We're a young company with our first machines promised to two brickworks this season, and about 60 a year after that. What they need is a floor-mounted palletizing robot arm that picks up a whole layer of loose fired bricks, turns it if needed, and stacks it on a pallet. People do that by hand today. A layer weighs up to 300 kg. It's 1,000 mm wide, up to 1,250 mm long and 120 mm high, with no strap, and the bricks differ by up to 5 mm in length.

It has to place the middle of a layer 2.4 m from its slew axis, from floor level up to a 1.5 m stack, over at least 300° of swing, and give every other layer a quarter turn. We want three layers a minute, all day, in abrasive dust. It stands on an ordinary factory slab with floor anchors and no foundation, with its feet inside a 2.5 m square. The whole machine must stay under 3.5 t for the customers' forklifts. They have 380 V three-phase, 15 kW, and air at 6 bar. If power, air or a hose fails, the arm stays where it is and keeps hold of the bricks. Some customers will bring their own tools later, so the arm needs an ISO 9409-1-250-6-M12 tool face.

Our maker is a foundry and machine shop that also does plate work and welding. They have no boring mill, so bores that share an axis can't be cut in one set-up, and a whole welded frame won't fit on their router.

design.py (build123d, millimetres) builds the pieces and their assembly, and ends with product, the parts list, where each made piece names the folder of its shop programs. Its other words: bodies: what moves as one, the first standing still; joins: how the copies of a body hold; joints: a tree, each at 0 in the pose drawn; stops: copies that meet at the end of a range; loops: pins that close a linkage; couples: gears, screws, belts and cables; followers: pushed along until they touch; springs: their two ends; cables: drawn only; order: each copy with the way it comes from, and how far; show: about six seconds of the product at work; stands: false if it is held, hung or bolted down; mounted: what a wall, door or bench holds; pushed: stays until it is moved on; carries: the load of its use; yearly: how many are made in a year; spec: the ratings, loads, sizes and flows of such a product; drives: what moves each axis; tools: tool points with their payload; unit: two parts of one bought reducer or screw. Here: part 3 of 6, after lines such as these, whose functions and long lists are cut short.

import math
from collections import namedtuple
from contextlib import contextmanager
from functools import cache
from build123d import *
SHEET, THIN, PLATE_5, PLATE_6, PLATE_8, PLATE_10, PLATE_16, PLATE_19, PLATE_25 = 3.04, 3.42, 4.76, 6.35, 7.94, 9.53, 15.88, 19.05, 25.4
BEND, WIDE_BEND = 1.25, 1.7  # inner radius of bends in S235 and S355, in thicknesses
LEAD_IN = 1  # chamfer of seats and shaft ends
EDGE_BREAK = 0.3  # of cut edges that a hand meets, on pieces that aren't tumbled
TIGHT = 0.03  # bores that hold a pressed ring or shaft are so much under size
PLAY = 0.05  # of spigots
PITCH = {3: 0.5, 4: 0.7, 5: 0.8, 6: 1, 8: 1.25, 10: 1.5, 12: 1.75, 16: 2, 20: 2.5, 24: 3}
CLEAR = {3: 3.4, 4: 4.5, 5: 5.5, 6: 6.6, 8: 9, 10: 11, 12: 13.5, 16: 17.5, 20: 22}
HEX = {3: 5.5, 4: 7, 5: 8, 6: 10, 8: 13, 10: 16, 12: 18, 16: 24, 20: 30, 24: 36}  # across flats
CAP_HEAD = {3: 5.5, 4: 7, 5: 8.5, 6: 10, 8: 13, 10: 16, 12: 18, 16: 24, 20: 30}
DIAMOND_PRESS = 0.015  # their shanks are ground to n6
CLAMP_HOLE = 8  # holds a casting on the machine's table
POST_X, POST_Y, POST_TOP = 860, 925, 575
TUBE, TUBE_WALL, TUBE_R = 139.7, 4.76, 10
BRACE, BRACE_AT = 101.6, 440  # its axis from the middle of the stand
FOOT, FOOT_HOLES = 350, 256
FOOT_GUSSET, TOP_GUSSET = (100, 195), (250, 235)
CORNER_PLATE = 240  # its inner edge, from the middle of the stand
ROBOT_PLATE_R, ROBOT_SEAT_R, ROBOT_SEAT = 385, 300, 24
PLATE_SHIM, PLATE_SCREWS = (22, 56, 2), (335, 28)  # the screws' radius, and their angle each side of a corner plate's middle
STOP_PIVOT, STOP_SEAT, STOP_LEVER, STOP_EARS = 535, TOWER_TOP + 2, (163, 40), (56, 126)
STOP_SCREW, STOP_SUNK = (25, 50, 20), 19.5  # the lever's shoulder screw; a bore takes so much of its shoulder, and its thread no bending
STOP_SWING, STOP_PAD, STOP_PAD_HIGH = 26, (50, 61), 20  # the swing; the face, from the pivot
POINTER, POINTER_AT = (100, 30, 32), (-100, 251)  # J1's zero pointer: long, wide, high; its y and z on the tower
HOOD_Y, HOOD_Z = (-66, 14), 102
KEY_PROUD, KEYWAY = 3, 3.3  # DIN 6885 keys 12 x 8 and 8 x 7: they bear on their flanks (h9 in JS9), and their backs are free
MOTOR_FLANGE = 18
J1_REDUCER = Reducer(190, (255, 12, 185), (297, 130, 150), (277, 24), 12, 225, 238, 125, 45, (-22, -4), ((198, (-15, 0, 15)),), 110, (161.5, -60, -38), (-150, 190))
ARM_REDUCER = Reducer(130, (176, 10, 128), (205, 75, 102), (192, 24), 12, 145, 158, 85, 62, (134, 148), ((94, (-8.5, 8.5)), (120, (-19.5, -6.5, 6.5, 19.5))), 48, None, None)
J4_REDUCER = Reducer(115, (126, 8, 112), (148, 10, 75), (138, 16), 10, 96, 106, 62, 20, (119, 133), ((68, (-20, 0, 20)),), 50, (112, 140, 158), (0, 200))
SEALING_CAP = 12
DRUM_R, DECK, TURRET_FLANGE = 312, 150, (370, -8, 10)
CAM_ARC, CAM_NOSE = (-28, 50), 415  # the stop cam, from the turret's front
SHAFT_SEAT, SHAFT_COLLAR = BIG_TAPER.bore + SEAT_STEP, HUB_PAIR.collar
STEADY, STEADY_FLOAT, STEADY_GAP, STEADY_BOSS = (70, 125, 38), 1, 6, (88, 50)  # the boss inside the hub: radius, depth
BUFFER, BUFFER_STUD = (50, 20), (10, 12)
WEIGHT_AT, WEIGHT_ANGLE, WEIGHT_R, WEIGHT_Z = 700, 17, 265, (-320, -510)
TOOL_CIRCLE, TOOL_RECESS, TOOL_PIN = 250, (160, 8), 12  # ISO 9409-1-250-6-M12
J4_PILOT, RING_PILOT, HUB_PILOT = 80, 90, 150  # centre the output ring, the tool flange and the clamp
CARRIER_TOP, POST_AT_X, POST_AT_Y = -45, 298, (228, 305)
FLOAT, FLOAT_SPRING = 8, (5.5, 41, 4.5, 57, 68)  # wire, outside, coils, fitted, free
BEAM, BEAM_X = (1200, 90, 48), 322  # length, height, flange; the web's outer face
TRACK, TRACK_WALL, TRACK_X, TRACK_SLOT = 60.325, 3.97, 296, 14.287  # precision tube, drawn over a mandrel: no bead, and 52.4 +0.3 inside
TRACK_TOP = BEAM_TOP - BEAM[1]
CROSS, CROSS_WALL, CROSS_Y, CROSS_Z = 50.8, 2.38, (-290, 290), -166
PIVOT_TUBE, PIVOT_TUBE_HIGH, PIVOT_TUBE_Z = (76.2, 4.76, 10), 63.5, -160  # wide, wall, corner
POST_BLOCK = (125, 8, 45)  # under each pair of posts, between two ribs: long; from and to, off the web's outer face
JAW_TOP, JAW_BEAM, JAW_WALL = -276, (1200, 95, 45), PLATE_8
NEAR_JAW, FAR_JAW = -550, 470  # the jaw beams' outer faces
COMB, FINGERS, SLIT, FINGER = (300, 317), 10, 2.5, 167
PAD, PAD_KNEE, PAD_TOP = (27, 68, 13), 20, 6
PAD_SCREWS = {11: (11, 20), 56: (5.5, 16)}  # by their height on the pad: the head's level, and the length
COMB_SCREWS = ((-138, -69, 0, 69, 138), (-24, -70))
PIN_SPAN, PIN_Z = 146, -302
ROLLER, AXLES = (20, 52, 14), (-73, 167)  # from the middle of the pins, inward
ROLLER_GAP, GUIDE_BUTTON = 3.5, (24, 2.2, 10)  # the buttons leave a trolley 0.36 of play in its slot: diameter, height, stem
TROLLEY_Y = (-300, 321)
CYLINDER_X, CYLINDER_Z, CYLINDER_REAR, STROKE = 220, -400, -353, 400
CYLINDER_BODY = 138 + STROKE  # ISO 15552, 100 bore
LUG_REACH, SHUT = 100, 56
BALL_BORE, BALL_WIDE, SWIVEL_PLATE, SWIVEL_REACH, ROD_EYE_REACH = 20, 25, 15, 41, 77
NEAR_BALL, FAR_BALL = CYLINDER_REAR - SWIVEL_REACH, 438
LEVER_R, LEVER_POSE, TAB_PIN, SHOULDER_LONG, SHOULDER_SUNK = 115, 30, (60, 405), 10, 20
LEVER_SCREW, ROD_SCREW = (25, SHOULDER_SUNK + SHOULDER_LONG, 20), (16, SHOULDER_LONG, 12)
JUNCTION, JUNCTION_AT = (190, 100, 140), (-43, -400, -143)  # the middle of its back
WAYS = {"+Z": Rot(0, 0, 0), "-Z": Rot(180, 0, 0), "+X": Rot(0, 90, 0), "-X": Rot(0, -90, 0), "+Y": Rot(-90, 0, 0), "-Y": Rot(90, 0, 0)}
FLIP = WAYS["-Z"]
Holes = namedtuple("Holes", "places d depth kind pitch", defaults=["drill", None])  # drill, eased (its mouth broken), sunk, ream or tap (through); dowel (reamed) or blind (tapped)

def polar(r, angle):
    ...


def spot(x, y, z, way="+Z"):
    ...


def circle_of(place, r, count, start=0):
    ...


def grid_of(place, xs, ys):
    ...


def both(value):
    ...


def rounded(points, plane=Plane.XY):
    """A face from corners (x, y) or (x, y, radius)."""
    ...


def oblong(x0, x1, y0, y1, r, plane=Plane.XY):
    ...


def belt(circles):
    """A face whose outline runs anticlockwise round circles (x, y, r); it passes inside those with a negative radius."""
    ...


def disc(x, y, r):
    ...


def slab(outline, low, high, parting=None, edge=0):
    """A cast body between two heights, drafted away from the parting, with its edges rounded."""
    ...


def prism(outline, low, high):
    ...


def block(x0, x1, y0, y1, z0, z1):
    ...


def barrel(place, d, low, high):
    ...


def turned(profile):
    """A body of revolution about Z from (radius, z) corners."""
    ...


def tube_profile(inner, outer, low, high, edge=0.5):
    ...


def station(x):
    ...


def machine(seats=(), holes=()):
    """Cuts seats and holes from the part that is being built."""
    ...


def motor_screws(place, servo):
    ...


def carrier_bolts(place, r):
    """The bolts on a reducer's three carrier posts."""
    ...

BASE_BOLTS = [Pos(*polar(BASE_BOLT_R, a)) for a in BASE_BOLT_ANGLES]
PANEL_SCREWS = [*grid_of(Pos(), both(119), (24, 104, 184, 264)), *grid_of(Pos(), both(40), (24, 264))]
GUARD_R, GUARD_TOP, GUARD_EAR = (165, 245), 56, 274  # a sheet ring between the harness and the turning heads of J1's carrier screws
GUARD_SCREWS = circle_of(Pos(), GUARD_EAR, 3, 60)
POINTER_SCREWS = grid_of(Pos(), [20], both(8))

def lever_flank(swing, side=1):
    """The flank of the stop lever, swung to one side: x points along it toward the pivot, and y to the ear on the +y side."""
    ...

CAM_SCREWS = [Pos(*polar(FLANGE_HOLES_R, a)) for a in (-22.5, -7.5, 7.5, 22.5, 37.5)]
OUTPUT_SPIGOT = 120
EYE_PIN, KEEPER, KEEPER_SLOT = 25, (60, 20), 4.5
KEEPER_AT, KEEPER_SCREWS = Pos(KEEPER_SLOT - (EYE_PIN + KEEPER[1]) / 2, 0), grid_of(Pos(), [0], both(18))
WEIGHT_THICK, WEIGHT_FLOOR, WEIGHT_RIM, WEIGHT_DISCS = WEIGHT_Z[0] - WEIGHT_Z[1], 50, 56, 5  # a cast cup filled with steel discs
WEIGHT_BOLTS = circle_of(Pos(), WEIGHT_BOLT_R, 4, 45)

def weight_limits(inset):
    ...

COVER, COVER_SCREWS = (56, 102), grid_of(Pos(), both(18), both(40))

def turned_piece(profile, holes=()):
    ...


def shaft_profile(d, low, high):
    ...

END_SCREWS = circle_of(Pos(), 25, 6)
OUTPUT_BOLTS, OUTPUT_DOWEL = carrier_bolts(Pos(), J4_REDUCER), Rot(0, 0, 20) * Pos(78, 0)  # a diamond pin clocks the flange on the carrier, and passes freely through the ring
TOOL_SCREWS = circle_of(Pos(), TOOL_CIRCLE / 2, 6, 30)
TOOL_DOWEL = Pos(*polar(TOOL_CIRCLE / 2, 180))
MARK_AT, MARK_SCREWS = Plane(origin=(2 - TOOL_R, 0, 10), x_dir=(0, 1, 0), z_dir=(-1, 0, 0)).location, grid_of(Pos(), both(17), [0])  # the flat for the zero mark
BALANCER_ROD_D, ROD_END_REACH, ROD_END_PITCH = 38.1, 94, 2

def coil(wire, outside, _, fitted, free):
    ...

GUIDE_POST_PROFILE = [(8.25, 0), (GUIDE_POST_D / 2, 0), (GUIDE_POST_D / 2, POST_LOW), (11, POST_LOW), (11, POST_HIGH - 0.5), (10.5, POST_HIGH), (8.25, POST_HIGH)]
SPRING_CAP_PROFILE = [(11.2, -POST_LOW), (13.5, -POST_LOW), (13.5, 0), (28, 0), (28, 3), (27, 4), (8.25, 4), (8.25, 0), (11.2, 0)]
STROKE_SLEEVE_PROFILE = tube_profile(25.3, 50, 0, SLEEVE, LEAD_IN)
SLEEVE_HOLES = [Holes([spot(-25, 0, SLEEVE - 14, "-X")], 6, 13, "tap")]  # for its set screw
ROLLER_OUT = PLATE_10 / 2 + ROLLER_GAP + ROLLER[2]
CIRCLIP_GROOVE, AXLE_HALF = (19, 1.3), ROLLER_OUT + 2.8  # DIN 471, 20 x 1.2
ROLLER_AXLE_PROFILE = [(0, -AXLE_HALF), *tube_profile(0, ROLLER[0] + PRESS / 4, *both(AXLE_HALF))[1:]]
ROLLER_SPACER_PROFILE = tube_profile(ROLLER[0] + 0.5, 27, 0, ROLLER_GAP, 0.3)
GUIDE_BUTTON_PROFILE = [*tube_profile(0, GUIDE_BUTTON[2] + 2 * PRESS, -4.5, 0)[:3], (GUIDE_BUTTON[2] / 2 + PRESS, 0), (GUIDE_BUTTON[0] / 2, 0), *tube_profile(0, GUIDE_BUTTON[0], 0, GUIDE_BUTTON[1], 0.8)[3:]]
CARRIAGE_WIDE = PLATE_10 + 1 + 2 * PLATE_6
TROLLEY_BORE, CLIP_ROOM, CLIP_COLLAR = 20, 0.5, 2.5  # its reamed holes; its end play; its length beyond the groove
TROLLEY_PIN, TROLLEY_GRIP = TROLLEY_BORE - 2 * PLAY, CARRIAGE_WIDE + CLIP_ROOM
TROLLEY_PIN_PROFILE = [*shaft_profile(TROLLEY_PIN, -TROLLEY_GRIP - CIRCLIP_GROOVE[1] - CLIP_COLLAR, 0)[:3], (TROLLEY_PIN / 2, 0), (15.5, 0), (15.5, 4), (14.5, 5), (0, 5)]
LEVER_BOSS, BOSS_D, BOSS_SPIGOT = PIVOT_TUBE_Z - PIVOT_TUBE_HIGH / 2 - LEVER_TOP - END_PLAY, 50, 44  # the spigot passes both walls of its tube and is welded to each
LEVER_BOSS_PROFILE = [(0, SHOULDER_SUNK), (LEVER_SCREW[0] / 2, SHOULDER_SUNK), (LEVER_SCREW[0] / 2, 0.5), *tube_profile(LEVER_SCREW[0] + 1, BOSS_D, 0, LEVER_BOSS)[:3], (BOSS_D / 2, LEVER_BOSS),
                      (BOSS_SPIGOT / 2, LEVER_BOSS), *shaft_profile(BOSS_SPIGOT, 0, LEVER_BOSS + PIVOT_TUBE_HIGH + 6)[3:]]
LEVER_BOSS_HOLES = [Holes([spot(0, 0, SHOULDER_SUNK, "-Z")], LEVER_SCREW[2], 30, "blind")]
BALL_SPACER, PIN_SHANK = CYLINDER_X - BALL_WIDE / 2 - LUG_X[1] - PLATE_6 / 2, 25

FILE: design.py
BALL_STACK, PIN_OUT = BALL_WIDE + BALL_SPACER + PLATE_6, TRACK_X + CARRIAGE_WIDE / 2 + 0.5 - CYLINDER_X - BALL_WIDE / 2
CYLINDER_PIN_PROFILE = [*shaft_profile(BALL_BORE - PLAY / 2, 0.3 - BALL_STACK, 0)[:3], ((BALL_BORE - PLAY / 2) / 2, 0), *tube_profile(0, PIN_SHANK - 2 * PLAY, 0, PIN_OUT)[1:3],
                        (PIN_SHANK / 2 - PLAY, PIN_OUT), *((r, PIN_OUT + z) for r, z in TROLLEY_PIN_PROFILE[4:])]
CYLINDER_PIN_HOLES = [Holes([spot(0, 0, 0.3 - BALL_STACK, "-Z")], 10, 20, "blind")]
BALL_SPACER_PROFILE = tube_profile(BALL_BORE + 0.5, 27, 0, BALL_SPACER, 0.3)


@cache
def make_guide_post():
    return turned_piece(GUIDE_POST_PROFILE)


@cache
def make_spring_cap():
    return turned_piece(SPRING_CAP_PROFILE)


@cache
def make_float_spring():
    return coil(*FLOAT_SPRING)


@cache
def make_stroke_sleeve():
    return turned_piece(STROKE_SLEEVE_PROFILE, SLEEVE_HOLES)


@cache
def make_roller_axle():
    with BuildPart() as axle:
        add(turned_piece(ROLLER_AXLE_PROFILE))
        groove = ring(CIRCLIP_GROOVE[0], ROLLER[1], ROLLER_OUT, ROLLER_OUT + CIRCLIP_GROOVE[1])
        add([groove, FLIP * groove], mode=Mode.SUBTRACT)
    return axle.part


@cache
def make_roller_spacer():
    return turned_piece(ROLLER_SPACER_PROFILE)


@cache
def make_guide_button():
    return turned_piece(GUIDE_BUTTON_PROFILE)


@cache
def make_trolley_pin():
    with BuildPart() as pin:
        add(turned_piece(TROLLEY_PIN_PROFILE))
        add(ring(CIRCLIP_GROOVE[0], TROLLEY_BORE, -TROLLEY_GRIP - CIRCLIP_GROOVE[1], -TROLLEY_GRIP), mode=Mode.SUBTRACT)
    return pin.part

@cache
def make_cylinder_pin():
    with BuildPart() as pin:
        add(turned_piece(CYLINDER_PIN_PROFILE, CYLINDER_PIN_HOLES))
        add(CYLINDER_PIN_HOLES[0].places[0] * turned([(0, 0), (6.05, 0), (0, -10.5)]), mode=Mode.SUBTRACT)  # centre hole
    return pin.part


@cache
def make_ball_spacer():
    return turned_piece(BALL_SPACER_PROFILE)


@cache
def make_lever_boss():
    return turned_piece(LEVER_BOSS_PROFILE, LEVER_BOSS_HOLES)


# ================================================================ plates: the outline on z = 0
def plate(outline, thickness, holes=(), edge=0):
    with BuildPart() as piece:
        extrude(outline, thickness, dir=(0, 0, 1))
        if edge:
            chamfer(piece.faces().filter_by(Axis.Z).edges(), edge)
        machine(holes=holes)
    return piece.part


def pierced(outline, d, places):
    return outline.cut(*[disc(p.position.X, p.position.Y, d / 2) for p in places]).face()


def through(places, d, thickness, kind="drill"):
    return Holes([Pos(0, 0, thickness) * p for p in places], d, thickness, kind)


# ---------------------------------------------------------------- stand
ANCHORS = grid_of(Pos(), both(FOOT_HOLES / 2), both(FOOT_HOLES / 2))
QUARTERS = [Rot(0, 0, a) for a in (45, 135, 225, 315)]
CORNER_SCREWS = [Pos(*polar(PLATE_SCREWS[0], a)) for a in both(PLATE_SCREWS[1])]
CORNER_PLATE_HOLES = [through(CORNER_SCREWS, 20, PLATE_19, "tap")]
EARTH_AT = Rot(0, 0, -35) * Pos(282, 0, PLATE_25 - ROBOT_SEAT) * Rot(0, 0, 90)
ROBOT_PLATE_OUTLINE = pierced(disc(0, 0, ROBOT_PLATE_R), 520, [Pos()])
ROBOT_PLATE_HOLES = [through([q * p for q in QUARTERS for p in CORNER_SCREWS], CLEAR[20], ROBOT_SEAT, "sunk"), through(BASE_BOLTS, 20, ROBOT_SEAT, "tap"),
                     Holes([Pos(0, 0, ROBOT_SEAT) * EARTH_AT], 8, PLATE_25, "tap"), through(circle_of(Pos(), 278, 4, 45), CLAMP_HOLE, PLATE_25)]


@cache
def make_foot_plate():
    return plate(pierced(oblong(*both(FOOT / 2), *both(FOOT / 2), 45), CLEAR[20], ANCHORS), PLATE_16, edge=EDGE_BREAK)


def gusset(long, high):
    return plate(rounded([(0, 12), (12, 0), (long, 0), (long, 14), (12, high), (0, high)]), PLATE_10)


@cache
def make_foot_gusset():
    return gusset(*FOOT_GUSSET)


@cache
def make_top_gusset():
    return gusset(*TOP_GUSSET)


@cache
def make_corner_plate():
    """X runs out from the middle of the stand, between two beams; the plate lies on their brace."""
    side = [(x, x - TUBE / math.sqrt(2)) for x in (CORNER_PLATE, BRACE_AT + BRACE / 2)]
    return plate(rounded([*((x, -y) for x, y in side), *reversed(side)]), PLATE_19, CORNER_PLATE_HOLES, EDGE_BREAK)


@cache
def make_robot_plate():
    with BuildPart() as seat:
        add(plate(ROBOT_PLATE_OUTLINE, PLATE_25, ROBOT_PLATE_HOLES))
        add(ring(2 * ROBOT_SEAT_R, 2 * ROBOT_PLATE_R + 10, ROBOT_SEAT, PLATE_25), mode=Mode.SUBTRACT)
        chamfer(seat.edges().filter_by(GeomType.CIRCLE).group_by(SortBy.RADIUS)[-1], EDGE_BREAK)
    return seat.part


# ---------------------------------------------------------------- base and arm
PANEL_BOARD = Pos(82, 135)
BOARD_SCREWS = grid_of(Pos(), both(15), both(48))
HOOD_SCREWS = grid_of(Pos(), both(32 / 2), both(103 / 2))  # bulkhead housing, size 16 B
AIR_INLET, IO_SOCKET = Pos(-66, 222), Pos(14, 222)
PANEL_HOLES = [through([Pos(y, HOOD_Z) * p for y in HOOD_Y for p in HOOD_SCREWS], 4, PLATE_5, "tap"), through([PANEL_BOARD * p for p in BOARD_SCREWS], 3, PLATE_5, "tap")]
STOP_LEVER_HOLES = [through([Pos()], STOP_SCREW[0], PLATE_25, "ream")]
POINTER_HOLES = [through(POINTER_SCREWS, CLEAR[5], PLATE_5)]
CAM_HOLES = [through(CAM_SCREWS, CLEAR[12], PLATE_25), Holes([Pos(0, 0, PLATE_25) * p for p in CAM_SCREWS], 20, 12.5)]


@cache
def make_connector_plate():
    face = pierced(pierced(oblong(-129, 129, 12, 276, 6), CLEAR[6], PANEL_SCREWS), 21, [AIR_INLET, IO_SOCKET])
    return plate(face.cut(*[oblong(y - 17.5, y + 17.5, HOOD_Z - 43, HOOD_Z + 43, 3) for y in HOOD_Y]).face(), PLATE_5, PANEL_HOLES)


@cache
def make_stop_lever():
    long, wide = STOP_LEVER
    return plate(belt([(0, 0, wide / 2 + 6), (-50, 60, -40), (wide / 2 - long, 0, wide / 2), (-50, -60, -40)]), PLATE_25, STOP_LEVER_HOLES)


@cache
def make_stop_pad():
    """Its back lies on y = 0 and the lever's pivot on x = 0; the swung lever meets its slope flat."""
    slope = [(Pos(0, -STOP_EARS[0] - 0.2) * lever_flank(STOP_SWING) * Pos(-along, 0)).position for along in reversed(STOP_PAD)]
    return plate(rounded([(slope[0].X, 0), *((p.X, p.Y) for p in slope), (-5, slope[1].Y, 3), (-5, 0)]), STOP_PAD_HIGH)


@cache
def make_harness_guard():
    with BuildSketch() as guard:
        Circle(GUARD_R[1])
        Circle(GUARD_R[0], mode=Mode.SUBTRACT)
        add([Rot(0, 0, 60 + 120 * k) * belt([(GUARD_R[1] - 30, 0, 24), (GUARD_EAR, 0, 12)]) for k in range(3)])
    return plate(pierced(guard.sketch.face(), CLEAR[6], GUARD_SCREWS), SHEET)


def pointer_point(end):
    """The pointer's outline from x = 0, with its tip at x = end."""
    half, taper = POINTER[1] / 2, end - math.copysign(30, end)
    return [(0, -half), (taper, -half), (end, -2), (end, 2), (taper, half), (0, half)]


@cache
def make_zero_pointer():
    """An angle: its foot lies on z = 0, and its arm stands along z."""
    (long, wide, high), t, r = POINTER, PLATE_5, BEND * PLATE_5
    with BuildPart() as pointer:
        extrude(rounded([(high, 0), (high, t), (t, t, r), (t, long), (0, long), (0, 0, r + t)], Plane.XZ), wide / 2, both=True)
        extrude(rounded([(y, z) for z, y in pointer_point(long)], station(0)), high, dir=(1, 0, 0), mode=Mode.INTERSECT)
        machine(holes=POINTER_HOLES)
    return pointer.part


@cache
def make_pin_keeper():
    return plate(pierced(oblong(*both(KEEPER[1] / 2), *both(KEEPER[0] / 2), 3), CLEAR[8], KEEPER_SCREWS), PLATE_5)


@cache
def make_balancer_lug():
    return plate(pierced(rounded([(0, 0), (200, 0), (200, 48, 12), (140, 48, 20), (0, 6)]), 22, [Pos(170, 24)]), PLATE_10)


@cache
def make_stop_cam():
    start, end = CAM_ARC
    outer, inner = TURRET_FLANGE[0] - 2, DRUM_R + 12
    with BuildSketch() as cam:
        Circle(outer)
        Circle(inner, mode=Mode.SUBTRACT)
        Polygon((0, 0), polar(600, start + 2), polar(600, 10), polar(600, end - 6), align=None, mode=Mode.INTERSECT)
        add(rounded([(outer - 12, -48), (CAM_NOSE, -26, 6), (CAM_NOSE, 26, 6), (outer - 12, 48)]))
    return plate(cam.sketch.face(), PLATE_25, CAM_HOLES, EDGE_BREAK)


@cache
def make_weight_disc():
    with BuildSketch() as sketch:
        Circle(WEIGHT_R - WEIGHT_RIM - 14)
        for limit in weight_limits(WEIGHT_RIM + 4):
            add(limit, mode=Mode.INTERSECT)
    return plate(pierced(sketch.sketch.face(), 24, WEIGHT_BOLTS), PLATE_25)


@cache
def make_wrist_cover():
    return plate(pierced(oblong(*both(COVER[0] / 2), *both(COVER[1] / 2), 10), CLEAR[6], COVER_SCREWS), SHEET)


@cache
def make_zero_mark():
    return plate(pierced(rounded([(-24, -8, 3), (24, -8, 3), (24, 8, 3), (11, 8), (11, 30, 9), (-11, 30, 9), (-11, 8), (-24, 8, 3)]), CLEAR[4], MARK_SCREWS), SHEET)


@cache
def make_pin_plate():
    return plate(pierced(disc(0, 0, 26), 13, [Pos()]), PLATE_10)


@cache
def make_large_pin_plate():
    return plate(pierced(disc(0, 0, 43), CLEAR[10], END_SCREWS), PLATE_10)


# ---------------------------------------------------------------- clamp: carrier
POSTS = [Pos(x, sy * y) for x in both(POST_AT_X) for sy in (-1, 1) for y in POST_AT_Y]
RIB_END = (POST_AT_X + 8, 270)
RIB_FROM, RIB_TO, HUB_PLATE_R = 150, math.hypot(*RIB_END), 216
CARRIER_HOLES = [through(POSTS, 23.5, PLATE_8)]
TOOL_UNDER = Rot(0, 0, 90) * FLIP  # the tool flange as the clamp sees it
HUB_PLATE_HOLES = [through([Pos((TOOL_UNDER * TOOL_DOWEL).position)], TOOL_PIN, PLATE_10, "ream")]


@cache
def make_carrier_plate():
    x, low, high = POST_AT_X + 30, POST_AT_Y[0] - 32, POST_AT_Y[1] + 30
    quarter = [(x, low, 10), (x, high, 10), (x - 62, high, 10), (150, 205, 230)]
    half = [(212, 90, 150), *quarter, *[(-a, b, r) for a, b, r in reversed(quarter)], (-212, 90, 150)]
    return plate(pierced(rounded([*half, *[(-a, -b, r) for a, b, r in half]]), 290, [Pos()]), PLATE_8, CARRIER_HOLES, EDGE_BREAK)


@cache
def make_carrier_rib():
    high = -CARRIER_TOP
    return plate(rounded([(RIB_FROM, 0), (RIB_TO, 0), (RIB_TO, high - 14), (HUB_PLATE_R + 2, high), (HUB_PLATE_R + 2, high - PLATE_10), (RIB_FROM, high - PLATE_10)]), PLATE_8)


@cache
def make_hub_plate():
    lobes = [(164, 0, 200), (188, 112, 6), (128, 178, 6), (0, 160, 200), (-128, 178, 6), (-188, 112, 6)]
    face = pierced(pierced(rounded([*lobes, *[(-x, -y, r) for x, y, r in lobes]]), HUB_PILOT + 0.3, [Pos()]), CLEAR[12], [TOOL_UNDER * p for p in TOOL_SCREWS])
    return plate(face, PLATE_10, HUB_PLATE_HOLES, EDGE_BREAK)


# ---------------------------------------------------------------- clamp: bent channels, along X with the web on z = 0
def channel(long, wide, flange, t, holes=(), bend=BEND, edge=0):
    r = bend * t
    a, b = wide / 2, wide / 2 - t
    with BuildPart() as piece:
        extrude(rounded([(-a, flange), (-a, 0, r + t), (a, 0, r + t), (a, flange), (b, flange), (b, t, r), (-b, t, r), (-b, flange)], station(0)), long / 2, both=True)
        if edge:
            chamfer([*piece.faces().filter_by(Axis.X).edges(), *piece.edges().filter_by(Axis.X).group_by(Axis.Z)[-1]], edge)
        machine(holes=holes)
    return piece.part


BEAM_RIBS = both(140)  # over the inner axles of the gripping jaws, each between two of the track's screws
POST_MID = sum(POST_AT_Y) / 2
POST_RIBS = [y + side for y in both(POST_MID) for side in both((POST_BLOCK[0] + PLATE_5) / 2 + 0.1)]
TRACK_BOLTS = (*both(575), *both(505), *both(435), *(y + side for y in BEAM_RIBS for side in both(22)))
BEAM_POST = BEAM_X - POST_AT_X
POST_BLOCK_HOLES = [through([Pos(y - POST_MID, BEAM_POST) for y in POST_AT_Y], 16, PLATE_16, "tap")]
REGULATOR_AT, REGULATOR_SCREWS = spot(-385, BEAM[1] / 2, BEAM_POST + 4, "+Y"), grid_of(Pos(), both(34), [0])
BRANCH_SEATS, BRANCH_SCREW = [spot(x, y, 0, "-Z") * Rot(0, 0, 60) for x, y in ((73, 13), (-6, 1))], Pos(14, -14)
SIDE_BEAM_HOLES = [Holes([spot(s * y, BEAM[1] / 2, BEAM_POST, "+Y") for s in (-1, 1) for y in POST_AT_Y], CLEAR[16], THIN),
                   Holes([spot(y, -BEAM[1] / 2, BEAM_X - TRACK_X, "-Y") for y in TRACK_BOLTS], CLEAR[6], THIN), Holes([spot(y, 0, 0, "-Z") for y in both(462)], 16, THIN),
                   Holes([REGULATOR_AT * p for p in REGULATOR_SCREWS], CLEAR[5], THIN), Holes([p * BRANCH_SCREW for p in BRANCH_SEATS], 3, THIN, "tap")]
COMB_X = [(k - 1.5) * COMB[0] for k in range(4)]
JAW_BEAM_HOLES = [Holes([spot(x + dx, JAW_BEAM[1] / 2 + dy, 0, "-Z") for x in COMB_X for dx in COMB_SCREWS[0] for dy in COMB_SCREWS[1]], 8, JAW_WALL, "tap")]
BOX_BRACKET = (100, 150, JUNCTION_AT[1] * -1 + CROSS_Y[0] - CROSS / 2)
BOX_SCREWS = grid_of(Pos(), both(45), both(30))
BOX_BRACKET_HOLES = [Holes([FLIP * Rot(0, 0, 90) * p for p in BOX_SCREWS], CLEAR[5], SHEET)]


@cache
def make_side_beam():
    return channel(*BEAM, THIN, SIDE_BEAM_HOLES, edge=EDGE_BREAK)


@cache
def make_beam_rib():
    half, wide = BEAM[1] / 2 - THIN, BEAM[2] - THIN - 3
    return plate(rounded([(0, 6 - half), (6, -half), (wide, -half), (wide, half), (6, half), (0, half - 6)]), PLATE_5)


@cache
def make_post_block():
    return plate(oblong(*both(POST_BLOCK[0] / 2), *POST_BLOCK[1:], 1.5), PLATE_16, POST_BLOCK_HOLES)


@cache
def make_jaw_beam():
    """The grip twists each overhang with 550 N m, which bends both flanges sideways at the carriage plates: the welds' toes are ground on both."""
    return channel(*JAW_BEAM, JAW_WALL, JAW_BEAM_HOLES, WIDE_BEND, EDGE_BREAK)


@cache
def make_box_bracket():
    return channel(*BOX_BRACKET, SHEET, BOX_BRACKET_HOLES, edge=EDGE_BREAK)


# ---------------------------------------------------------------- clamp: jaws. Side views: X from the jaw beam's outer face inward, Y up from its top
@cache
def make_jaw_end_plate():
    return plate(oblong(0, JAW_BEAM[2], -JAW_BEAM[1], 0, 5), PLATE_5)


@cache
def make_jaw_gusset():
    """As thick as the lower flange, and butt-welded flush to it: each grip pulls on the two with 110 MPa."""
    return plate(rounded([(0, 0), (250, 0), (250, 3), (0, 45)]), JAW_WALL)


def jaw_pins(jaw, trolley):
    return [Pos(abs(trolley - jaw) + dy, PIN_Z - JAW_TOP) for dy in both(PIN_SPAN / 2)]


NEAR_PINS, FAR_PINS = jaw_pins(NEAR_JAW, TROLLEY_Y[0]), jaw_pins(FAR_JAW, TROLLEY_Y[1])
# The holes of trolley and cylinder pins are drilled and reamed in line after welding.
EYE_DOWN, EYE_RIM = CYLINDER_Z - JAW_TOP, 23
NEAR_EYE, FAR_EYE = NEAR_BALL - NEAR_JAW, FAR_JAW - FAR_BALL
NEAR_PLATE_HOLES, FAR_PLATE_HOLES = ([through(pins, TROLLEY_BORE, PLATE_6, "ream"), through([Pos(eye, EYE_DOWN)], PIN_SHANK, PLATE_6, "ream")] for pins, eye in ((NEAR_PINS, NEAR_EYE), (FAR_PINS, FAR_EYE)))
LONG_LUG_HOLES, LUG_HOLES = ([through([Pos(eye, EYE_DOWN)], BALL_BORE, PLATE_6, "ream")] for eye in (NEAR_EYE, FAR_EYE))
LUG_HOLE = Pos(62, 32)


def jaw_tongue():
    """A carriage plate reaches into the channel and is welded to both flanges and the web. It is cut back at the bends and the combs' screws."""
    wall, flange, low, clear = JAW_WALL + 0.2, JAW_BEAM[2], -JAW_BEAM[1], 24
    upper, lower = COMB_SCREWS[1][0] - 7, COMB_SCREWS[1][1] + 7
    return [(flange, -wall), (clear, -wall), (clear, upper, 3), (wall, upper), (wall, lower), (clear, lower, 3), (clear, low + wall), (flange, low + wall)]


def jaw_heel(eye):
    """Carriage plates and lugs run on under the beam's lower flange, and from there down round the cylinder's pin."""
    low, start = -JAW_BEAM[1], FAR_EYE - EYE_RIM
    return [(JAW_BEAM[2], low), (start, low), *([(start, low - 6, 3)] * (eye > FAR_EYE)), (eye - EYE_RIM, EYE_DOWN - EYE_RIM, 20)]


@cache
def make_near_carriage_plate():
    x, end = NEAR_PINS[1].position.X, CYLINDER_REAR - NEAR_JAW
    face = rounded([*jaw_heel(NEAR_EYE), (end, EYE_DOWN - EYE_RIM, 20), (end, -52, 6), (x + 24, -52, 23), (x + 24, 0, 23), (JAW_BEAM[2], 0), *jaw_tongue()])
    return plate(face, PLATE_6, NEAR_PLATE_HOLES, EDGE_BREAK)


@cache
def make_far_carriage_plate():
    x = FAR_PINS[1].position.X
    face = rounded([*jaw_heel(FAR_EYE), (FAR_EYE + 14, EYE_DOWN - EYE_RIM, 20), (90, -128, 40), (165, -128, 8), (165, -52, 6), (x + 48, -52, 23), (x + 48, 0, 23), (JAW_BEAM[2], 0), *jaw_tongue()])
    return plate(pierced(face, 22, [Pos(82, -102), Pos(128, -102)]), PLATE_6, FAR_PLATE_HOLES, EDGE_BREAK)


def lug(eye, edge, holes):
    face = rounded([(12, 0), (JAW_BEAM[2], 0), *jaw_heel(eye), (eye + EYE_RIM, EYE_DOWN - EYE_RIM, 20), *edge, (LUG_REACH, 56, 6), (40, 56, 6), (12, 28, 6)])
    return plate(pierced(face, 12, [LUG_HOLE]), PLATE_6, holes)


@cache
def make_jaw_lug():
    return lug(FAR_EYE, [(LUG_REACH, -JAW_BEAM[1], 20)], LUG_HOLES)


@cache
def make_long_jaw_lug():
    return lug(NEAR_EYE, [(NEAR_EYE + EYE_RIM, -JAW_BEAM[1], 20), (LUG_REACH, 0, 20)], LONG_LUG_HOLES)


AXLE_UP = TRACK_TOP - TRACK + TRACK_WALL + ROLLER[1] / 2 - PIN_Z
GUIDE_BUTTONS = grid_of(Pos(), both(PIN_SPAN / 2), [AXLE_UP - (ROLLER[1] + TRACK_WALL) / 2])
TROLLEY_HOLES = [through(grid_of(Pos(), both(PIN_SPAN / 2), [0]), TROLLEY_BORE, PLATE_10, "ream"), through(grid_of(Pos(), AXLES, [AXLE_UP]), ROLLER[0] - TIGHT, PLATE_10, "ream"),
                 through(GUIDE_BUTTONS, GUIDE_BUTTON[2], PLATE_10, "ream")]
TAB_HOLES = [through([Pos()], ROD_SCREW[2], PLATE_10, "tap")]
LEVER_END = polar(LEVER_R, LEVER_POSE)
SYNC_ROD = math.dist(LEVER_END, (TAB_PIN[0], -TAB_PIN[1]))
SYNC_ROD_HOLES = [through([Pos(), Pos(SYNC_ROD, 0)], ROD_SCREW[0], PLATE_10, "ream")]
LEVER_HOLES = [through([Pos()], LEVER_SCREW[0], PLATE_10, "ream"), through([Pos(x, 0) for x in both(LEVER_R)], ROD_SCREW[2], PLATE_10, "tap")]
TRACK_CAP_SCREWS, PLUG_HALF, PLUG_SCREWS = grid_of(Pos(0, -12), (-16, 0, 16), [0]), 25.85, (-2, 16)
TRACK_FLAP = 3
TRACK_PLUG_HOLES = [through(TRACK_CAP_SCREWS, 6, PLATE_16, "tap"), Holes([spot(x, y, PLATE_16 / 2, way) for x, way in ((PLUG_HALF, "+X"), (-PLUG_HALF, "-X")) for y in PLUG_SCREWS], 5, 10, "blind")]


@cache
def make_trolley_plate():
    half, end, low, high = PIN_SPAN / 2 + 24, AXLES[1] + 24, AXLE_UP - 22, AXLE_UP + 22
    face = rounded([(-half, -22, 20), (half, -22, 20), (half, low, 12), (end, low, 20), (end, high, 20), (-half, high, 20)])
    return plate(face.cut(oblong(-45, 45, 2, AXLE_UP - 16, 14)).face(), PLATE_10, TROLLEY_HOLES)


def rod_tab(jaw):
    return plate(oblong(-18, 18, TAB_PIN[1] - abs(jaw) + 15, 18, 8), PLATE_10, TAB_HOLES)


@cache
def make_long_rod_tab():
    return rod_tab(NEAR_JAW)


@cache
def make_short_rod_tab():
    return rod_tab(FAR_JAW)


VALVE_AT, VALVE_SCREWS = 95, grid_of(Pos(), both(22), [0])
VALVE_PAD_HOLES = [through(VALVE_SCREWS, 4, PLATE_8, "tap")]


@cache
def make_valve_pad():
    return plate(oblong(-36, 36, -16, 16, 4), PLATE_8, VALVE_PAD_HOLES)


@cache
def make_centring_rod():
    return plate(belt([(0, 0, 16), (SYNC_ROD, 0, 16)]), PLATE_10, SYNC_ROD_HOLES, EDGE_BREAK)


@cache
def make_centring_lever():
    return plate(belt([(0, -4, 28), (LEVER_R, 0, 16), (0, 4, 28), (-LEVER_R, 0, 16)]), PLATE_10, LEVER_HOLES)


@cache
def make_track_cap():
    return plate(pierced(oblong(-27, 27, -25, 1, 2), CLEAR[6], TRACK_CAP_SCREWS), PLATE_5)


@cache
def make_track_flap():
    return plate(pierced(oblong(-30, 30, -30, 4, 2), CLEAR[6], TRACK_CAP_SCREWS), TRACK_FLAP)


@cache
def make_track_plug():
    return plate(oblong(*both(PLUG_HALF), *both(PLUG_HALF), 5), PLATE_16, TRACK_PLUG_HOLES)


# ---------------------------------------------------------------- combs and pads: Y up from the comb's top edge
FINGER_PITCH = COMB[0] / FINGERS
FINGER_X = [(k - (FINGERS - 1) / 2) * FINGER_PITCH for k in range(FINGERS)]
COMB_HOLES = [through(grid_of(Pos(0, -COMB[1]), FINGER_X, PAD_SCREWS), 5, PLATE_5, "tap"), through(grid_of(Pos(0, -COMB[1]), FINGER_X, [30]), 4, PLATE_5)]


@cache
def make_comb():
    half = COMB[0] / 2 - 0.5
    with BuildSketch() as comb:
        add(oblong(-half, half, -COMB[1], 0, 3))
        with Locations([(x + FINGER_PITCH / 2, -COMB[1]) for x in FINGER_X[:-1]]):
            SlotOverall(2 * FINGER, SLIT, rotation=90, mode=Mode.SUBTRACT)
        with Locations(grid_of(Pos(), *COMB_SCREWS)):
            Circle(CLEAR[8] / 2, mode=Mode.SUBTRACT)
    return plate(comb.sketch.face(), PLATE_5, COMB_HOLES, EDGE_BREAK)


def pad_slope(under=0):
    """What lies above the pad's slope."""
    wide, high, thick = PAD
    return Solid.extrude(rounded([(PAD_KNEE, thick - under), (high, PAD_TOP - under), (high, thick + 1), (PAD_KNEE, thick + 1)], station(-wide)), Vector(2 * wide, 0, 0))


def finger_pad_pockets():  # core out the back to an even wall, each side of a rib
    (wide, high, thick), (lower, upper) = PAD, PAD_SCREWS
    side = belt([(3.5, lower + 9, 2), (0, lower, -7), (8.2, 5.5, 1.8), (8.2, high - 5.5, 1.8), (0, upper, -7), (3.5, upper - 9, 2)])
    pocket = slab(side, 0, thick - 4, 0) - pad_slope(4)
    return [pocket, pocket.mirror(Plane.YZ)]


@cache
def make_finger_pad():
    wide, high, thick = PAD
    with BuildPart() as pad:
        extrude(oblong(-wide / 2, wide / 2, 0, high, 2), thick, taper=1.5)
        add(pad_slope(), mode=Mode.SUBTRACT)
        for y, (level, _) in PAD_SCREWS.items():
            add(Pos(0, y) * turned([(0, 0), (2.7, 0), (2.7, level - 2.9), (5.6, level), (5.75, level + 3.5), (0, level + 3.5)]), mode=Mode.SUBTRACT)
        add(finger_pad_pockets(), mode=Mode.SUBTRACT)
    return pad.part


# ================================================================ sawn tubes, along X
def box_tube(side, wall, r, start, end, holes=(), mitre=0, high=None):
    with BuildPart() as tube:
        with BuildSketch(station(start - side)):
            RectangleRounded(side, high or side, r)
            RectangleRounded(side - 2 * wall, (high or side) - 2 * wall, r - wall, mode=Mode.SUBTRACT)
        extrude(amount=end - start + 2 * side)
        lean = side * math.tan(math.radians(mitre))
        add(prism(rounded([(start - lean, -side), (end + lean, -side), (end - lean, side), (start + lean, side)]), -side, side), mode=Mode.INTERSECT)
        machine(holes=holes)
    return tube.part


STAND_TUBE, CROSS_TUBE, TRACK_TUBE = (TUBE, TUBE_WALL, TUBE_R), (CROSS, CROSS_WALL, 5), (TRACK, TRACK_WALL, 8)
POST_LONG, SIDE_RAIL, END_RAIL, HALF_BEAM = POST_TOP - PLATE_16, 2 * POST_Y - TUBE, 2 * POST_X - TUBE, POST_X - TUBE
BRACE_LONG = 2 * (BRACE_AT - TUBE / math.sqrt(2))
CROSS_HALF = BEAM_X - THIN
CROSS_VENT = [Holes([spot(200, 0, -CROSS / 2, "-Z")], 5, CROSS_WALL)]
PIVOT_TUBE_HOLES = [Holes([spot(0, 0, PIVOT_TUBE_HIGH / 2), spot(0, 0, -PIVOT_TUBE_HIGH / 2, "-Z")], BOSS_SPIGOT + 0.2, PIVOT_TUBE[1]),
                    Holes([spot(200, 0, -PIVOT_TUBE_HIGH / 2, "-Z")], 5, PIVOT_TUBE[1])]
PURGE_Y, PLUG_Y = (-525, -240, 250, 545), both(415)
TRACK_SIDE_SCREWS = [spot(x, y, z, way) for x in both((BEAM[0] - PLATE_16) / 2) for y, way in ((TRACK / 2, "+Y"), (-TRACK / 2, "-Y")) for z in PLUG_SCREWS]
TRACK_HOLES = [Holes([spot(y, 0, TRACK / 2 - TRACK_WALL, "-Z") for y in TRACK_BOLTS], CLEAR[6], TRACK_WALL, "sunk"), Holes([spot(y, -TRACK / 2, 2, "-Y") for y in PURGE_Y], 10, TRACK_WALL, "tap", 1),
               Holes([spot(y, -TRACK / 2, 2, "-Y") for y in PLUG_Y], 20, TRACK_WALL, "ream"), Holes([spot(y, -TRACK / 2, -17, "-Y") for y in (-145, 0, 145)], 4, TRACK_WALL, "tap"),
               Holes(TRACK_SIDE_SCREWS, CLEAR[5], TRACK_WALL)]


RAIL_VENT, BRACE_VENT = ([Holes([spot(x, 0, -side / 2, "-Z")], 8, TUBE_WALL)] for x, side in ((200, TUBE), (0, BRACE)))  # lets the air out when the ends are welded


@cache
def make_stand_post():
    with BuildPart() as post:
        add(box_tube(*STAND_TUBE, 0, POST_LONG))
        chamfer(post.faces().sort_by(Axis.X)[-1].edges(), EDGE_BREAK)
    return post.part


@cache
def make_side_rail():
    return box_tube(*STAND_TUBE, *both(SIDE_RAIL / 2), RAIL_VENT)


@cache
def make_end_rail():
    return box_tube(*STAND_TUBE, *both(END_RAIL / 2), RAIL_VENT)


@cache
def make_half_beam():
    return box_tube(*STAND_TUBE, 0, HALF_BEAM, RAIL_VENT)


@cache
def make_stand_brace():
    return box_tube(BRACE, TUBE_WALL, TUBE_R, *both(BRACE_LONG / 2), BRACE_VENT, 45)


@cache
def make_cross_tube():
    return box_tube(*CROSS_TUBE, *both(CROSS_HALF), CROSS_VENT)


@cache
def make_pivot_tube():
    return box_tube(*PIVOT_TUBE, *both(CROSS_HALF), PIVOT_TUBE_HOLES, high=PIVOT_TUBE_HIGH)


@cache
def make_track():
    with BuildPart() as track:
        add(box_tube(*TRACK_TUBE, *both(BEAM[0] / 2), TRACK_HOLES))
        with Locations((0, 0, -TRACK / 2)):
            Box(BEAM[0], TRACK_SLOT, 3 * TRACK_WALL, mode=Mode.SUBTRACT)
    return track.part


# ================================================================ circuit boards
BATTERY_BOARD, CLAMP_BOARD, BOARD, BOARD_CORNER = (40, 106), (120, 70), 1.6, 2
CLAMP_BOARD_SCREWS = grid_of(Pos(), both(55), both(30))
CELL_AT, CELL_PEGS = (-6, 34), [Pos(0, 31.25), Pos(-12, -15.23)]  # an AA holder, Keystone 2460


def board_outline(size, screws):
    return pierced(oblong(*both(size[0] / 2), *both(size[1] / 2), BOARD_CORNER), 3.2, screws)


@cache
def make_battery_board():
    return plate(pierced(board_outline(BATTERY_BOARD, BOARD_SCREWS), 2.64, CELL_PEGS), BOARD)


@cache
def make_clamp_board():
    return plate(board_outline(CLAMP_BOARD, CLAMP_BOARD_SCREWS), BOARD)


# ================================================================ bought parts
def ring(inner, outer, low, high):
    return turned([(inner / 2, low), (outer / 2, low), (outer / 2, high), (inner / 2, high)])


def hexagon(flats, low, high):
    with BuildSketch() as sketch:
        RegularPolygon(flats / 2, 6, major_radius=False)
    return prism(sketch.sketch.face(), low, high)


def union(*bodies, less=()):
    with BuildPart() as part:
        add(list(bodies))
        if less:
            add(list(less), mode=Mode.SUBTRACT)
    return part.part


def thread(d, start, end, male=False, pitch=None):
    return {"male": male, "d": d, "pitch": pitch or PITCH[d], "from": list(start), "to": list(end)}


def threads_of(holes):
    return [thread(h.d, p.position, (p * Pos(0, 0, -h.depth)).position, pitch=h.pitch) for h in holes if h.kind in ("tap", "blind") for p in h.places]


# ---------------------------------------------------------------- fasteners
@cache
def cap_screw(d, length):
    head = CAP_HEAD[d] / 2
    return union(turned([(0, -length), (d / 2, -length), (d / 2, 0), (head, 0), (head, 0.9 * d), (head - 0.1 * d, d), (0, d)]), less=[hexagon(0.8 * d, 0.45 * d, d + 1)])


@cache
def hex_screw(d, length):
    return union(barrel(Pos(), d, -length, 0), hexagon(HEX[d], 0, 0.625 * d))


@cache
def sunk_screw(d, length):
    return union(turned([(0, -length), (d / 2, -length), (d / 2, -0.62 * d), (1.12 * d, 0), (0, 0)]), less=[hexagon(0.6 * d, -0.4 * d, 1)])


@cache
def set_screw(d, length):
    return union(turned([(0, -length), (d / 3, -length), (d / 2, d / 6 - length), (d / 2, 0), (0, 0)]), less=[hexagon(d / 2, -0.6 * d, 1)])


@cache
def nut(d, high=None):
    return union(hexagon(HEX[d], 0, high or {12: 10.8, 20: 18}[d]), less=[barrel(Pos(), d, -1, 30)])


@cache
def nyloc_nut(d):
    high = {5: 4.7, 6: 5.2}[d]
    return union(hexagon(HEX[d], 0, high), barrel(Pos(), 0.94 * HEX[d], high, high + 0.3 * d), less=[barrel(Pos(), d, -1, 30)])


@cache
def dowel(d, length):
    return union(turned(shaft_profile(d, 0, length)))


@cache
def diamond_pin(p):
    """z = 0 is the head's root. The head bears on two lands, and is relieved along x, which points to the joint's round dowel or pilot"""
    r, land, flank, shank = p.d / 2, p.land / 2, 0.4 * p.d, p.shank + DIAMOND_PRESS
    with BuildPart() as pin:
        with BuildSketch():
            Polygon((flank, 0), (land, r), (-land, r), (-flank, 0), (-land, -r), (land, -r), align=None)
        extrude(amount=p.head)
        add(turned([(0, 0), (r, 0), (r, p.head - 4), (r - LEAD_IN, p.head), (0, p.head)]), mode=Mode.INTERSECT)
        add(turned([*shaft_profile(shank, -p.long, 0)[:3], (shank / 2, 0), (0, 0)]))
    return pin.part


@cache
def shoulder_screw(d, shoulder, bolt):
    """ISO 7379 form; z = 0 is the shoulder's end."""
    body = turned([(0, -SHOULDER_THREAD[bolt]), (bolt / 2, -SHOULDER_THREAD[bolt]), (bolt / 2, 0), (d / 2 - 0.025, 0), (d / 2 - 0.025, shoulder), (0.75 * d, shoulder), (0.75 * d, shoulder + 0.65 * d), (0, shoulder + 0.65 * d)])
    return union(body, less=[hexagon(d / 2, shoulder + 0.25 * d, shoulder + d)])


SHOULDER_THREAD = {12: 18, 20: 27}


@cache
def circlip():
    """DIN 471, as it sits in its groove; its gap is at -y."""
    lugs = [Pos(x, -10.9) for x in both(3.8)]
    return union(barrel(Pos(0, 0.5), 23.2, 0, 1.2), *(barrel(p, 4.4, 0, 1.2) for p in lugs),
                 less=[barrel(Pos(), CIRCLIP_GROOVE[0], -1, 2), block(-1.8, 1.8, -15, 0, -1, 2), *(barrel(p, 2, -1, 2) for p in lugs)])

@cache
def board_spacer():
    return union(hexagon(5.5, 0, 8), barrel(Pos(), 3, -4, 0), less=[barrel(Pos(), 3, 1.5, 9)])


@cache
def plain_ring(inner, outer, high):
    return union(ring(inner, outer, 0, high))


# ---------------------------------------------------------------- bearings and seals: a taper bearing's cup has its back on z = 0
def raceway(b, z):
    return b.od / 2 - 0.19 * (b.od - b.bore) + 0.25 * z


@cache
def taper_cup(b):
    return union(turned([(raceway(b, 0), 0), (b.od / 2 - 1, 0), (b.od / 2, 1), (b.od / 2, b.cup), (raceway(b, b.cup), b.cup)]))


@cache
def taper_cone(b):
    roller, low, high = 0.115 * (b.od - b.bore), b.width - b.cone, b.width - 3.5
    track = [raceway(b, z) - 1.9 * roller for z in (low, high)]
    one = Pos(raceway(b, 9) - 0.04, 0, 9) * Rot(0, math.degrees(math.atan(0.25)), 0) * barrel(Pos(-roller, 0), 2 * roller, -5.5, 0.68 * b.cone - 5.5)
    cone = turned([(b.bore / 2, low), (max(track[0], b.bore / 2 + 2), low), (track[1], high), (track[1] + 4, high), (track[1] + 4, b.width), (b.bore / 2, b.width)])
    return union(cone, *[Rot(0, 0, 360 * k / b.rollers) * one for k in range(b.rollers)])


@cache
def steady_ring(outer):
    """Rollers, cage and seals are drawn with the inner ring"""
    (bore, od, wide), race = STEADY, 57.5
    ball = Solid.make_sphere(race + 0.03 * outer, Plane(origin=(0, 0, wide / 2)))
    if outer:
        return union(turned(tube_profile(bore, od, 0, wide, LEAD_IN)), less=[ball])
    return union(ring(bore, SHAFT_COLLAR, 0, wide), ring(bore, od, 1, wide - 1) & ball)


@cache
def lip_seal(shaft, outside, wide):  # drawn as fitted, without the oversize of its rubber
    r, o = shaft / 2, outside / 2
    return union(turned([(r + 1, 0), (o, 0), (o, wide), (o - 2, wide), (o - 2, 2.5), (r + 3, 2.5), (r + 3, wide - 1), (r, wide - 2), (r, wide - 3), (r + 1, 2)]))


# ---------------------------------------------------------------- servo motors: the flange's face on z = 0, the shaft toward +z, plugs on -y
def servo_levels(s):
    """Rear ends of the stator, the rear bearing's wall, the brake and the rotor's shaft."""
    return [-round(f * s.length) for f in (0.62, 0.69, 0.83, 0.94)]


def servo_plugs(s):
    return [Pos(x, -s.side / 2 - 16, -round(f * s.length)) for x, f in ((20, 0.52), (-20, 0.7))]


@cache
def servo_housing(s):
    a, cut, inside, rear = s.side / 2, 0.24 * s.side, s.side - 22, servo_levels(s)
    corner = [(a, a - cut), (a - cut + 8, a - cut + 8, 5), (a - cut, a)]
    outline = rounded([(*(Rot(0, 0, turn) * Pos(*p[:2])).position.to_tuple()[:2], *p[2:]) for turn in (0, 90, 180, 270) for p in corner])
    with BuildPart() as housing:
        add(prism(pierced(oblong(-a, a, -a, a, 8), CLEAR[s.bolt], motor_screws(Pos(), s)), -MOTOR_FLANGE, 0))
        add(prism(outline, -s.length, -MOTOR_FLANGE))
        add(barrel(Pos(), s.spigot, 0, 4))
        add([p * block(-14, 14, -14, 18, -22, 22) for p in servo_plugs(s)])
        add(block(-a - 1, a + 1, -a - 1, a + 1, rear[2] - 1, rear[2]) - prism(outline, -s.length, 0).scale(0.98), mode=Mode.SUBTRACT)  # seam of the encoder cover
        bearing = s.shaft + 36
        add(turned([(0, 5), (s.shaft / 2 + 0.5, 5), (s.shaft / 2 + 0.5, -6), (bearing / 2, -6), (bearing / 2, -22), (inside / 2 - 10, -22), (inside / 2 - 10, -30), (inside / 2, -30), (inside / 2, rear[0]), (bearing / 2, rear[0]),
                    (bearing / 2, rear[0] - 16), (s.shaft / 2 + 2, rear[0] - 16), (s.shaft / 2 + 2, rear[1] - 4), (inside / 2 - 10, rear[1] - 4), (inside / 2 - 10, 6 - s.length), (0, 6 - s.length)]), mode=Mode.SUBTRACT)
    return housing.part


@cache
def servo_stator(s):
    outer, inner, end = s.side / 2 - 11, 0.29 * s.side, servo_levels(s)[0]
    return union(turned([(inner, -48), (inner + 4, -48), (inner + 4, -32), (outer - 6, -32), (outer - 6, -48), (outer, -48), (outer, end + 18), (outer - 6, end + 18), (outer - 6, end + 2),
                         (inner + 4, end + 2), (inner + 4, end + 18), (inner, end + 18)]))


@cache
def servo_rotor(s):
    r, iron, rear = s.shaft / 2, 0.29 * s.side - 0.8, servo_levels(s)
    body = turned([(0, s.reach), (r - 1, s.reach), (r, s.reach - 1), (r, -22.05), (r + 5, -22.05), (r + 5, -48), (iron, -48), (iron, rear[0] + 18), (r + 5, rear[0] + 18), (r + 5, rear[0] + 0.05), (r, rear[0] + 0.05),
                   (r, rear[2]), (6, rear[2]), (6, rear[3] + 4), (0, rear[3] + 4)])
    return union(body, servo_key(s, KEY_PROUD, 12, s.reach - 4))


def servo_key(s, high, start, end):
    return block(0, s.shaft / 2 + high, *both(s.key / 2), start, end)


@cache
def servo_bearing(s):
    return plain_ring(s.shaft + 0.04, s.shaft + 36, 16)


@cache
def servo_brake(s):
    rear = servo_levels(s)
    return union(ring(s.shaft + 1, s.side - 46, rear[2] + 4, rear[1] - 4))


@cache
def servo_encoder(s):
    rear = servo_levels(s)
    return union(barrel(Pos(), 48, 6 - s.length, rear[2] - 2), less=[barrel(Pos(), 13, rear[3] + 2, 0)])


GEAR_WALL = 7


def gear_set_screw(s):
    """On the pinion's hub, a quarter turn from the key"""
    return Pos(0, s.shaft / 2 + GEAR_WALL, s.reach - 20) * Rot(-90, 0, 0)


@cache
def input_gear(s, radius, start, end):
    """The reducer's pinion: it slides on the motor's shaft and key, and a set screw holds it. Its teeth are not drawn."""
    hub = s.shaft / 2 + GEAR_WALL
    body = turned([(0, 10), (hub, 10), (hub, s.reach + 4), (radius - 5, s.reach + 8), (radius - 5, start), (radius, start), (radius, end), (0, end)])
    return union(body, less=[barrel(Pos(), s.shaft + 0.02, 0, s.reach), servo_key(s, KEYWAY, 0, s.reach), barrel(gear_set_screw(s), 6, -GEAR_WALL - 2, 1)])


# ---------------------------------------------------------------- cycloidal reducers: the output face on z = 0
def reducer_levels(r):
    """Where the two cycloid discs lie between the carrier's flanges."""
    return [f * r.length for f in (0.3, 0.5, 0.7)]


def reducer_cranks(r):
    return circle_of(Pos(), r.cranks, 3)


def carrier_post(r, grow):
    inner, outer, half = r.bolts[0][0] - 15, min(r.carrier, r.bolts[-1][0] + 20), 26 + grow
    face = (disc(0, 0, outer + grow) - disc(0, 0, inner - grow)) & rounded([(0, 0), polar(400, -half), polar(400, half)])
    return [Rot(0, 0, a) * face.face() for a in (60, 180, 300)]


@cache
def reducer_case(r):
    (radius, start, end), (flange, low, high), (a, _, b) = r.case, r.flange, reducer_levels(r)
    race = r.disc + 4
    body = turned([(r.carrier + 0.5, start), (radius - 1, start), (radius, start + 1), (radius, low), (flange, low), (flange, high), (radius, high), (radius, min(high + 11, end - 2)), (radius - 10, min(high + 12, end - 1)),
                   (radius - 10, end), (r.carrier + 0.5, end), (r.carrier + 0.5, b + 22), (race, b + 22), (race, b + 2), (r.disc + 0.5, b + 2), (r.disc + 0.5, a - 2), (race, a - 2), (race, a - 22), (r.carrier + 0.5, a - 22)])
    start_angle = {J1_REDUCER: 0, ARM_REDUCER: 7.5, J4_REDUCER: 11.25}[r]
    return union(body, less=[barrel(p, CLEAR[r.bolt], low - 1, high + 1) for p in circle_of(Pos(), *r.screws, start_angle)])


@cache
def reducer_bearing(r):
    return plain_ring(2 * r.carrier - 23.96, 2 * r.disc + 8, 20)


@cache
def reducer_carrier(r):
    a, _, b = reducer_levels(r)
    seat, bore = r.carrier - 12, r.bore / 2
    with BuildPart() as carrier:
        add(turned([(bore, 0), (r.carrier, 0), (r.carrier, a - 22.03), (seat, a - 22.03), (seat, a - 1), (bore, a - 1)]))
        add(turned([(bore, b + 1), (seat, b + 1), (seat, b + 22.03), (r.carrier, b + 22.03), (r.carrier, r.length), (bore, r.length)]))
        add([prism(post, a - 1, b + 1) & barrel(Pos(), 2 * seat, 0, r.length) for post in carrier_post(r, 0)])
        add(turned(tube_profile(r.bore, r.bore + 10, *r.sleeve, LEAD_IN)) if r.sleeve else ring(r.bore, OUTPUT_SPIGOT, -6, 0))
        add([barrel(p, 30, min(6, r.gears[0]), r.length) for p in reducer_cranks(r)], mode=Mode.SUBTRACT)
        if r is J4_REDUCER:
            add(ring(r.bore, J4_PILOT, -5, 0))
            machine(holes=J4_CARRIER_HOLES)
        else:
            add([barrel(p, CLEAR[20 if r is J1_REDUCER else 16], -1, r.length + 1) for p in carrier_bolts(Pos(), r)], mode=Mode.SUBTRACT)
    return carrier.part


J4_CARRIER_HOLES = [Holes([FLIP * p for p in OUTPUT_BOLTS], 12, 24, "blind"), Holes([FLIP * OUTPUT_DOWEL], 10, 10, "dowel")]


@cache
def reducer_disc(r):
    a, mid, _ = reducer_levels(r)
    holes = [*carrier_post(r, 2), disc(0, 0, r.bore / 2 + 8), *(disc(p.position.X, p.position.Y, 20) for p in reducer_cranks(r))]
    return union(prism(disc(0, 0, r.disc).cut(*holes).face(), 0, mid - a - 0.5))


@cache
def reducer_crank(r):
    """A crankshaft with its planet wheel."""
    a, _, b = reducer_levels(r)
    return union(barrel(Pos(), 30, 6, r.length), barrel(Pos(), 40, a, b), barrel(Pos(), 22, min(r.gears[0], 8), max(r.gears[1], 8)), barrel(Pos(), 2 * r.planet, *r.gears))


@cache
def reducer_wheel(r):
    """A hollow reducer's centre gear: a small wheel for the planets and a large one for the motor's pinion."""
    radius, low, high = r.wheel
    small = r.cranks - r.planet - 0.5
    return union(ring(r.bore + 10, 2 * small, min(low, r.gears[0]), max(high, r.gears[1])), ring(r.bore + 10, 2 * radius, low, high))


# ---------------------------------------------------------------- balancer
@cache
def rod_end():
    """ISO 12240-4, M24 x 2 male: the eye's axis is x, the shank points to +z."""
    return union(barrel(WAYS["+X"], 60, -11, 11), barrel(WAYS["+X"], 38, -15.5, 15.5), barrel(Pos(), 24, 26, ROD_END_REACH), less=[barrel(WAYS["+X"], 25.06, -20, 20)])


# ---------------------------------------------------------------- connectors on the base: z = 0 on the plate, y up
@cache
def heavy_socket():
    return union(prism(pierced(oblong(-22, 22, -56.5, 56.5, 4), CLEAR[4], HOOD_SCREWS), 0, 4), prism(oblong(-21, 21, -46.5, 46.5, 5), 4, 29), block(-16, 16, -42, 42, -22, 0))


@cache
def heavy_hood():
    body = Solid.extrude(rounded([(-46.5, 29), (46.5, 29), (46.5, 70, 6), (30, 112, 8), (-46.5, 112, 8)], station(-21)), Vector(42, 0, 0))
    latches = [block(-26, 26, y - 5, y + 5, 14, 52) - block(-21, 21, -46.5, 46.5, 0, 29) for y in both(42.5)]
    return union(body, *latches, Pos(0, -6, 0) * hexagon(36, 112, 120), barrel(Pos(0, -6), 32, 120, 138), Pos(0, -6, 0) * hexagon(34, 138, 152))


@cache
def bulkhead(body, long, bore):
    return union(hexagon(26, 0, 8), barrel(Pos(), body, 8, long), barrel(Pos(), 20, -14, 0), less=[barrel(Pos(), bore, -20, long + 1)] if bore else ())


@cache
def lock_nut(d):
    return union(hexagon(1.3 * d, 0, 6), less=[barrel(Pos(), d, -1, 7)])


@cache
def grease_nipple():
    return union(barrel(Pos(), 6, -6, 0), hexagon(7, 0, 4), turned([(0, 4), (2.2, 4), (2.2, 7), (3.25, 9), (2.2, 12), (0, 12)]))


@cache
def screw_plug(d, long):
    return union(barrel(Pos(), d, -long, 0), barrel(Pos(), d + 4, 0, 3), less=[hexagon(d / 2, -2, 4)])


@cache
def drain_plug():  # its thread's taper isn't drawn
    return union(barrel(Pos(), 20, -10, 0), less=[hexagon(10, -5, 1)])


@cache
def stop_buffer():
    r, high = BUFFER[0] / 2, BUFFER[1]
    return union(turned([(0, 0), (r, 0), (r, high, 4), (0, high)]), barrel(Pos(), BUFFER_STUD[0], -BUFFER_STUD[1], 0))


@cache
def sealing_cap():
    r = (OUTPUT_SPIGOT + PLAY) / 2
    return union(turned([(0, 0), (r, 0), (r, SEALING_CAP), (r - 2.5, SEALING_CAP), (r - 2.5, 2.5), (0, 2.5)]))


# ---------------------------------------------------------------- air cylinder, ISO 15552: the rear face on z = 0, ports toward +x
CYLINDER_SCREWS = grid_of(Pos(), both(44.5), both(44.5))
CYLINDER_PORTS = [spot(56, 0, z, "+X") for z in (24, CYLINDER_BODY - 24)]
CUSHION_SCREW = -25  # beside each port
CYLINDER_HOLES = [Holes([FLIP * p for p in CYLINDER_SCREWS], 10, 16, "tap")]


@cache
def cylinder_barrel():
    with BuildPart() as barrel_:
        add([prism(oblong(-56, 56, -56, 56, 9), z, z + 48) for z in (0, CYLINDER_BODY - 48)])
        add([barrel(p, d, 48, CYLINDER_BODY - 48) for p, d in ((Pos(), 108), *((p, 21) for p in CYLINDER_SCREWS))])
        add([Rot(0, 0, a) * block(45, 62, -7, 7, 48, CYLINDER_BODY - 48) for a in (45, 135, 225, 315)])
        add([block(-60, -50, y, y + 3, 48, CYLINDER_BODY - 48) for y in (-8, 5)])  # the switches' groove
        add([block(42, 54, *sorted((s * y, s * (y + 2.5))), 48, CYLINDER_BODY - 48) for s in (-1, 1) for y in (23, 29.5)])  # spare grooves beside the ports
        add([barrel(p * Pos(0, CUSHION_SCREW), 10, -5, 1) - (barrel(p * Pos(0, CUSHION_SCREW), 7, -5, -1) - p * block(-4, 4, CUSHION_SCREW - 0.6, CUSHION_SCREW + 0.6, -2.5, 0))
             for p in CYLINDER_PORTS], mode=Mode.SUBTRACT)
        add([barrel(Pos(), 55, -4, 0), barrel(Pos(), 55, CYLINDER_BODY, CYLINDER_BODY + 38)])
        add([barrel(Pos(), 100, 48, CYLINDER_BODY - 48), barrel(Pos(), 25.06, 60, CYLINDER_BODY + 40), barrel(Pos(), 16, 16, 60)], mode=Mode.SUBTRACT)
        add([body for p in CYLINDER_PORTS for body in (barrel(p, G_HALF[0], -12, 1), barrel(p, 12, -52, 0))], mode=Mode.SUBTRACT)
        add(barrel(Pos(30, 0), 12, CYLINDER_BODY - 50, CYLINDER_BODY - 24), mode=Mode.SUBTRACT)
        machine(holes=CYLINDER_HOLES)
    return barrel_.part


@cache
def cylinder_rod():
    """Drawn in; z = 0 is the cylinder's rear face."""
    return union(barrel(Pos(), 99.94, 48, 90), barrel(Pos(), 25, 90, CYLINDER_BODY + 51), barrel(Pos(), 20, CYLINDER_BODY + 51, CYLINDER_BODY + 91))
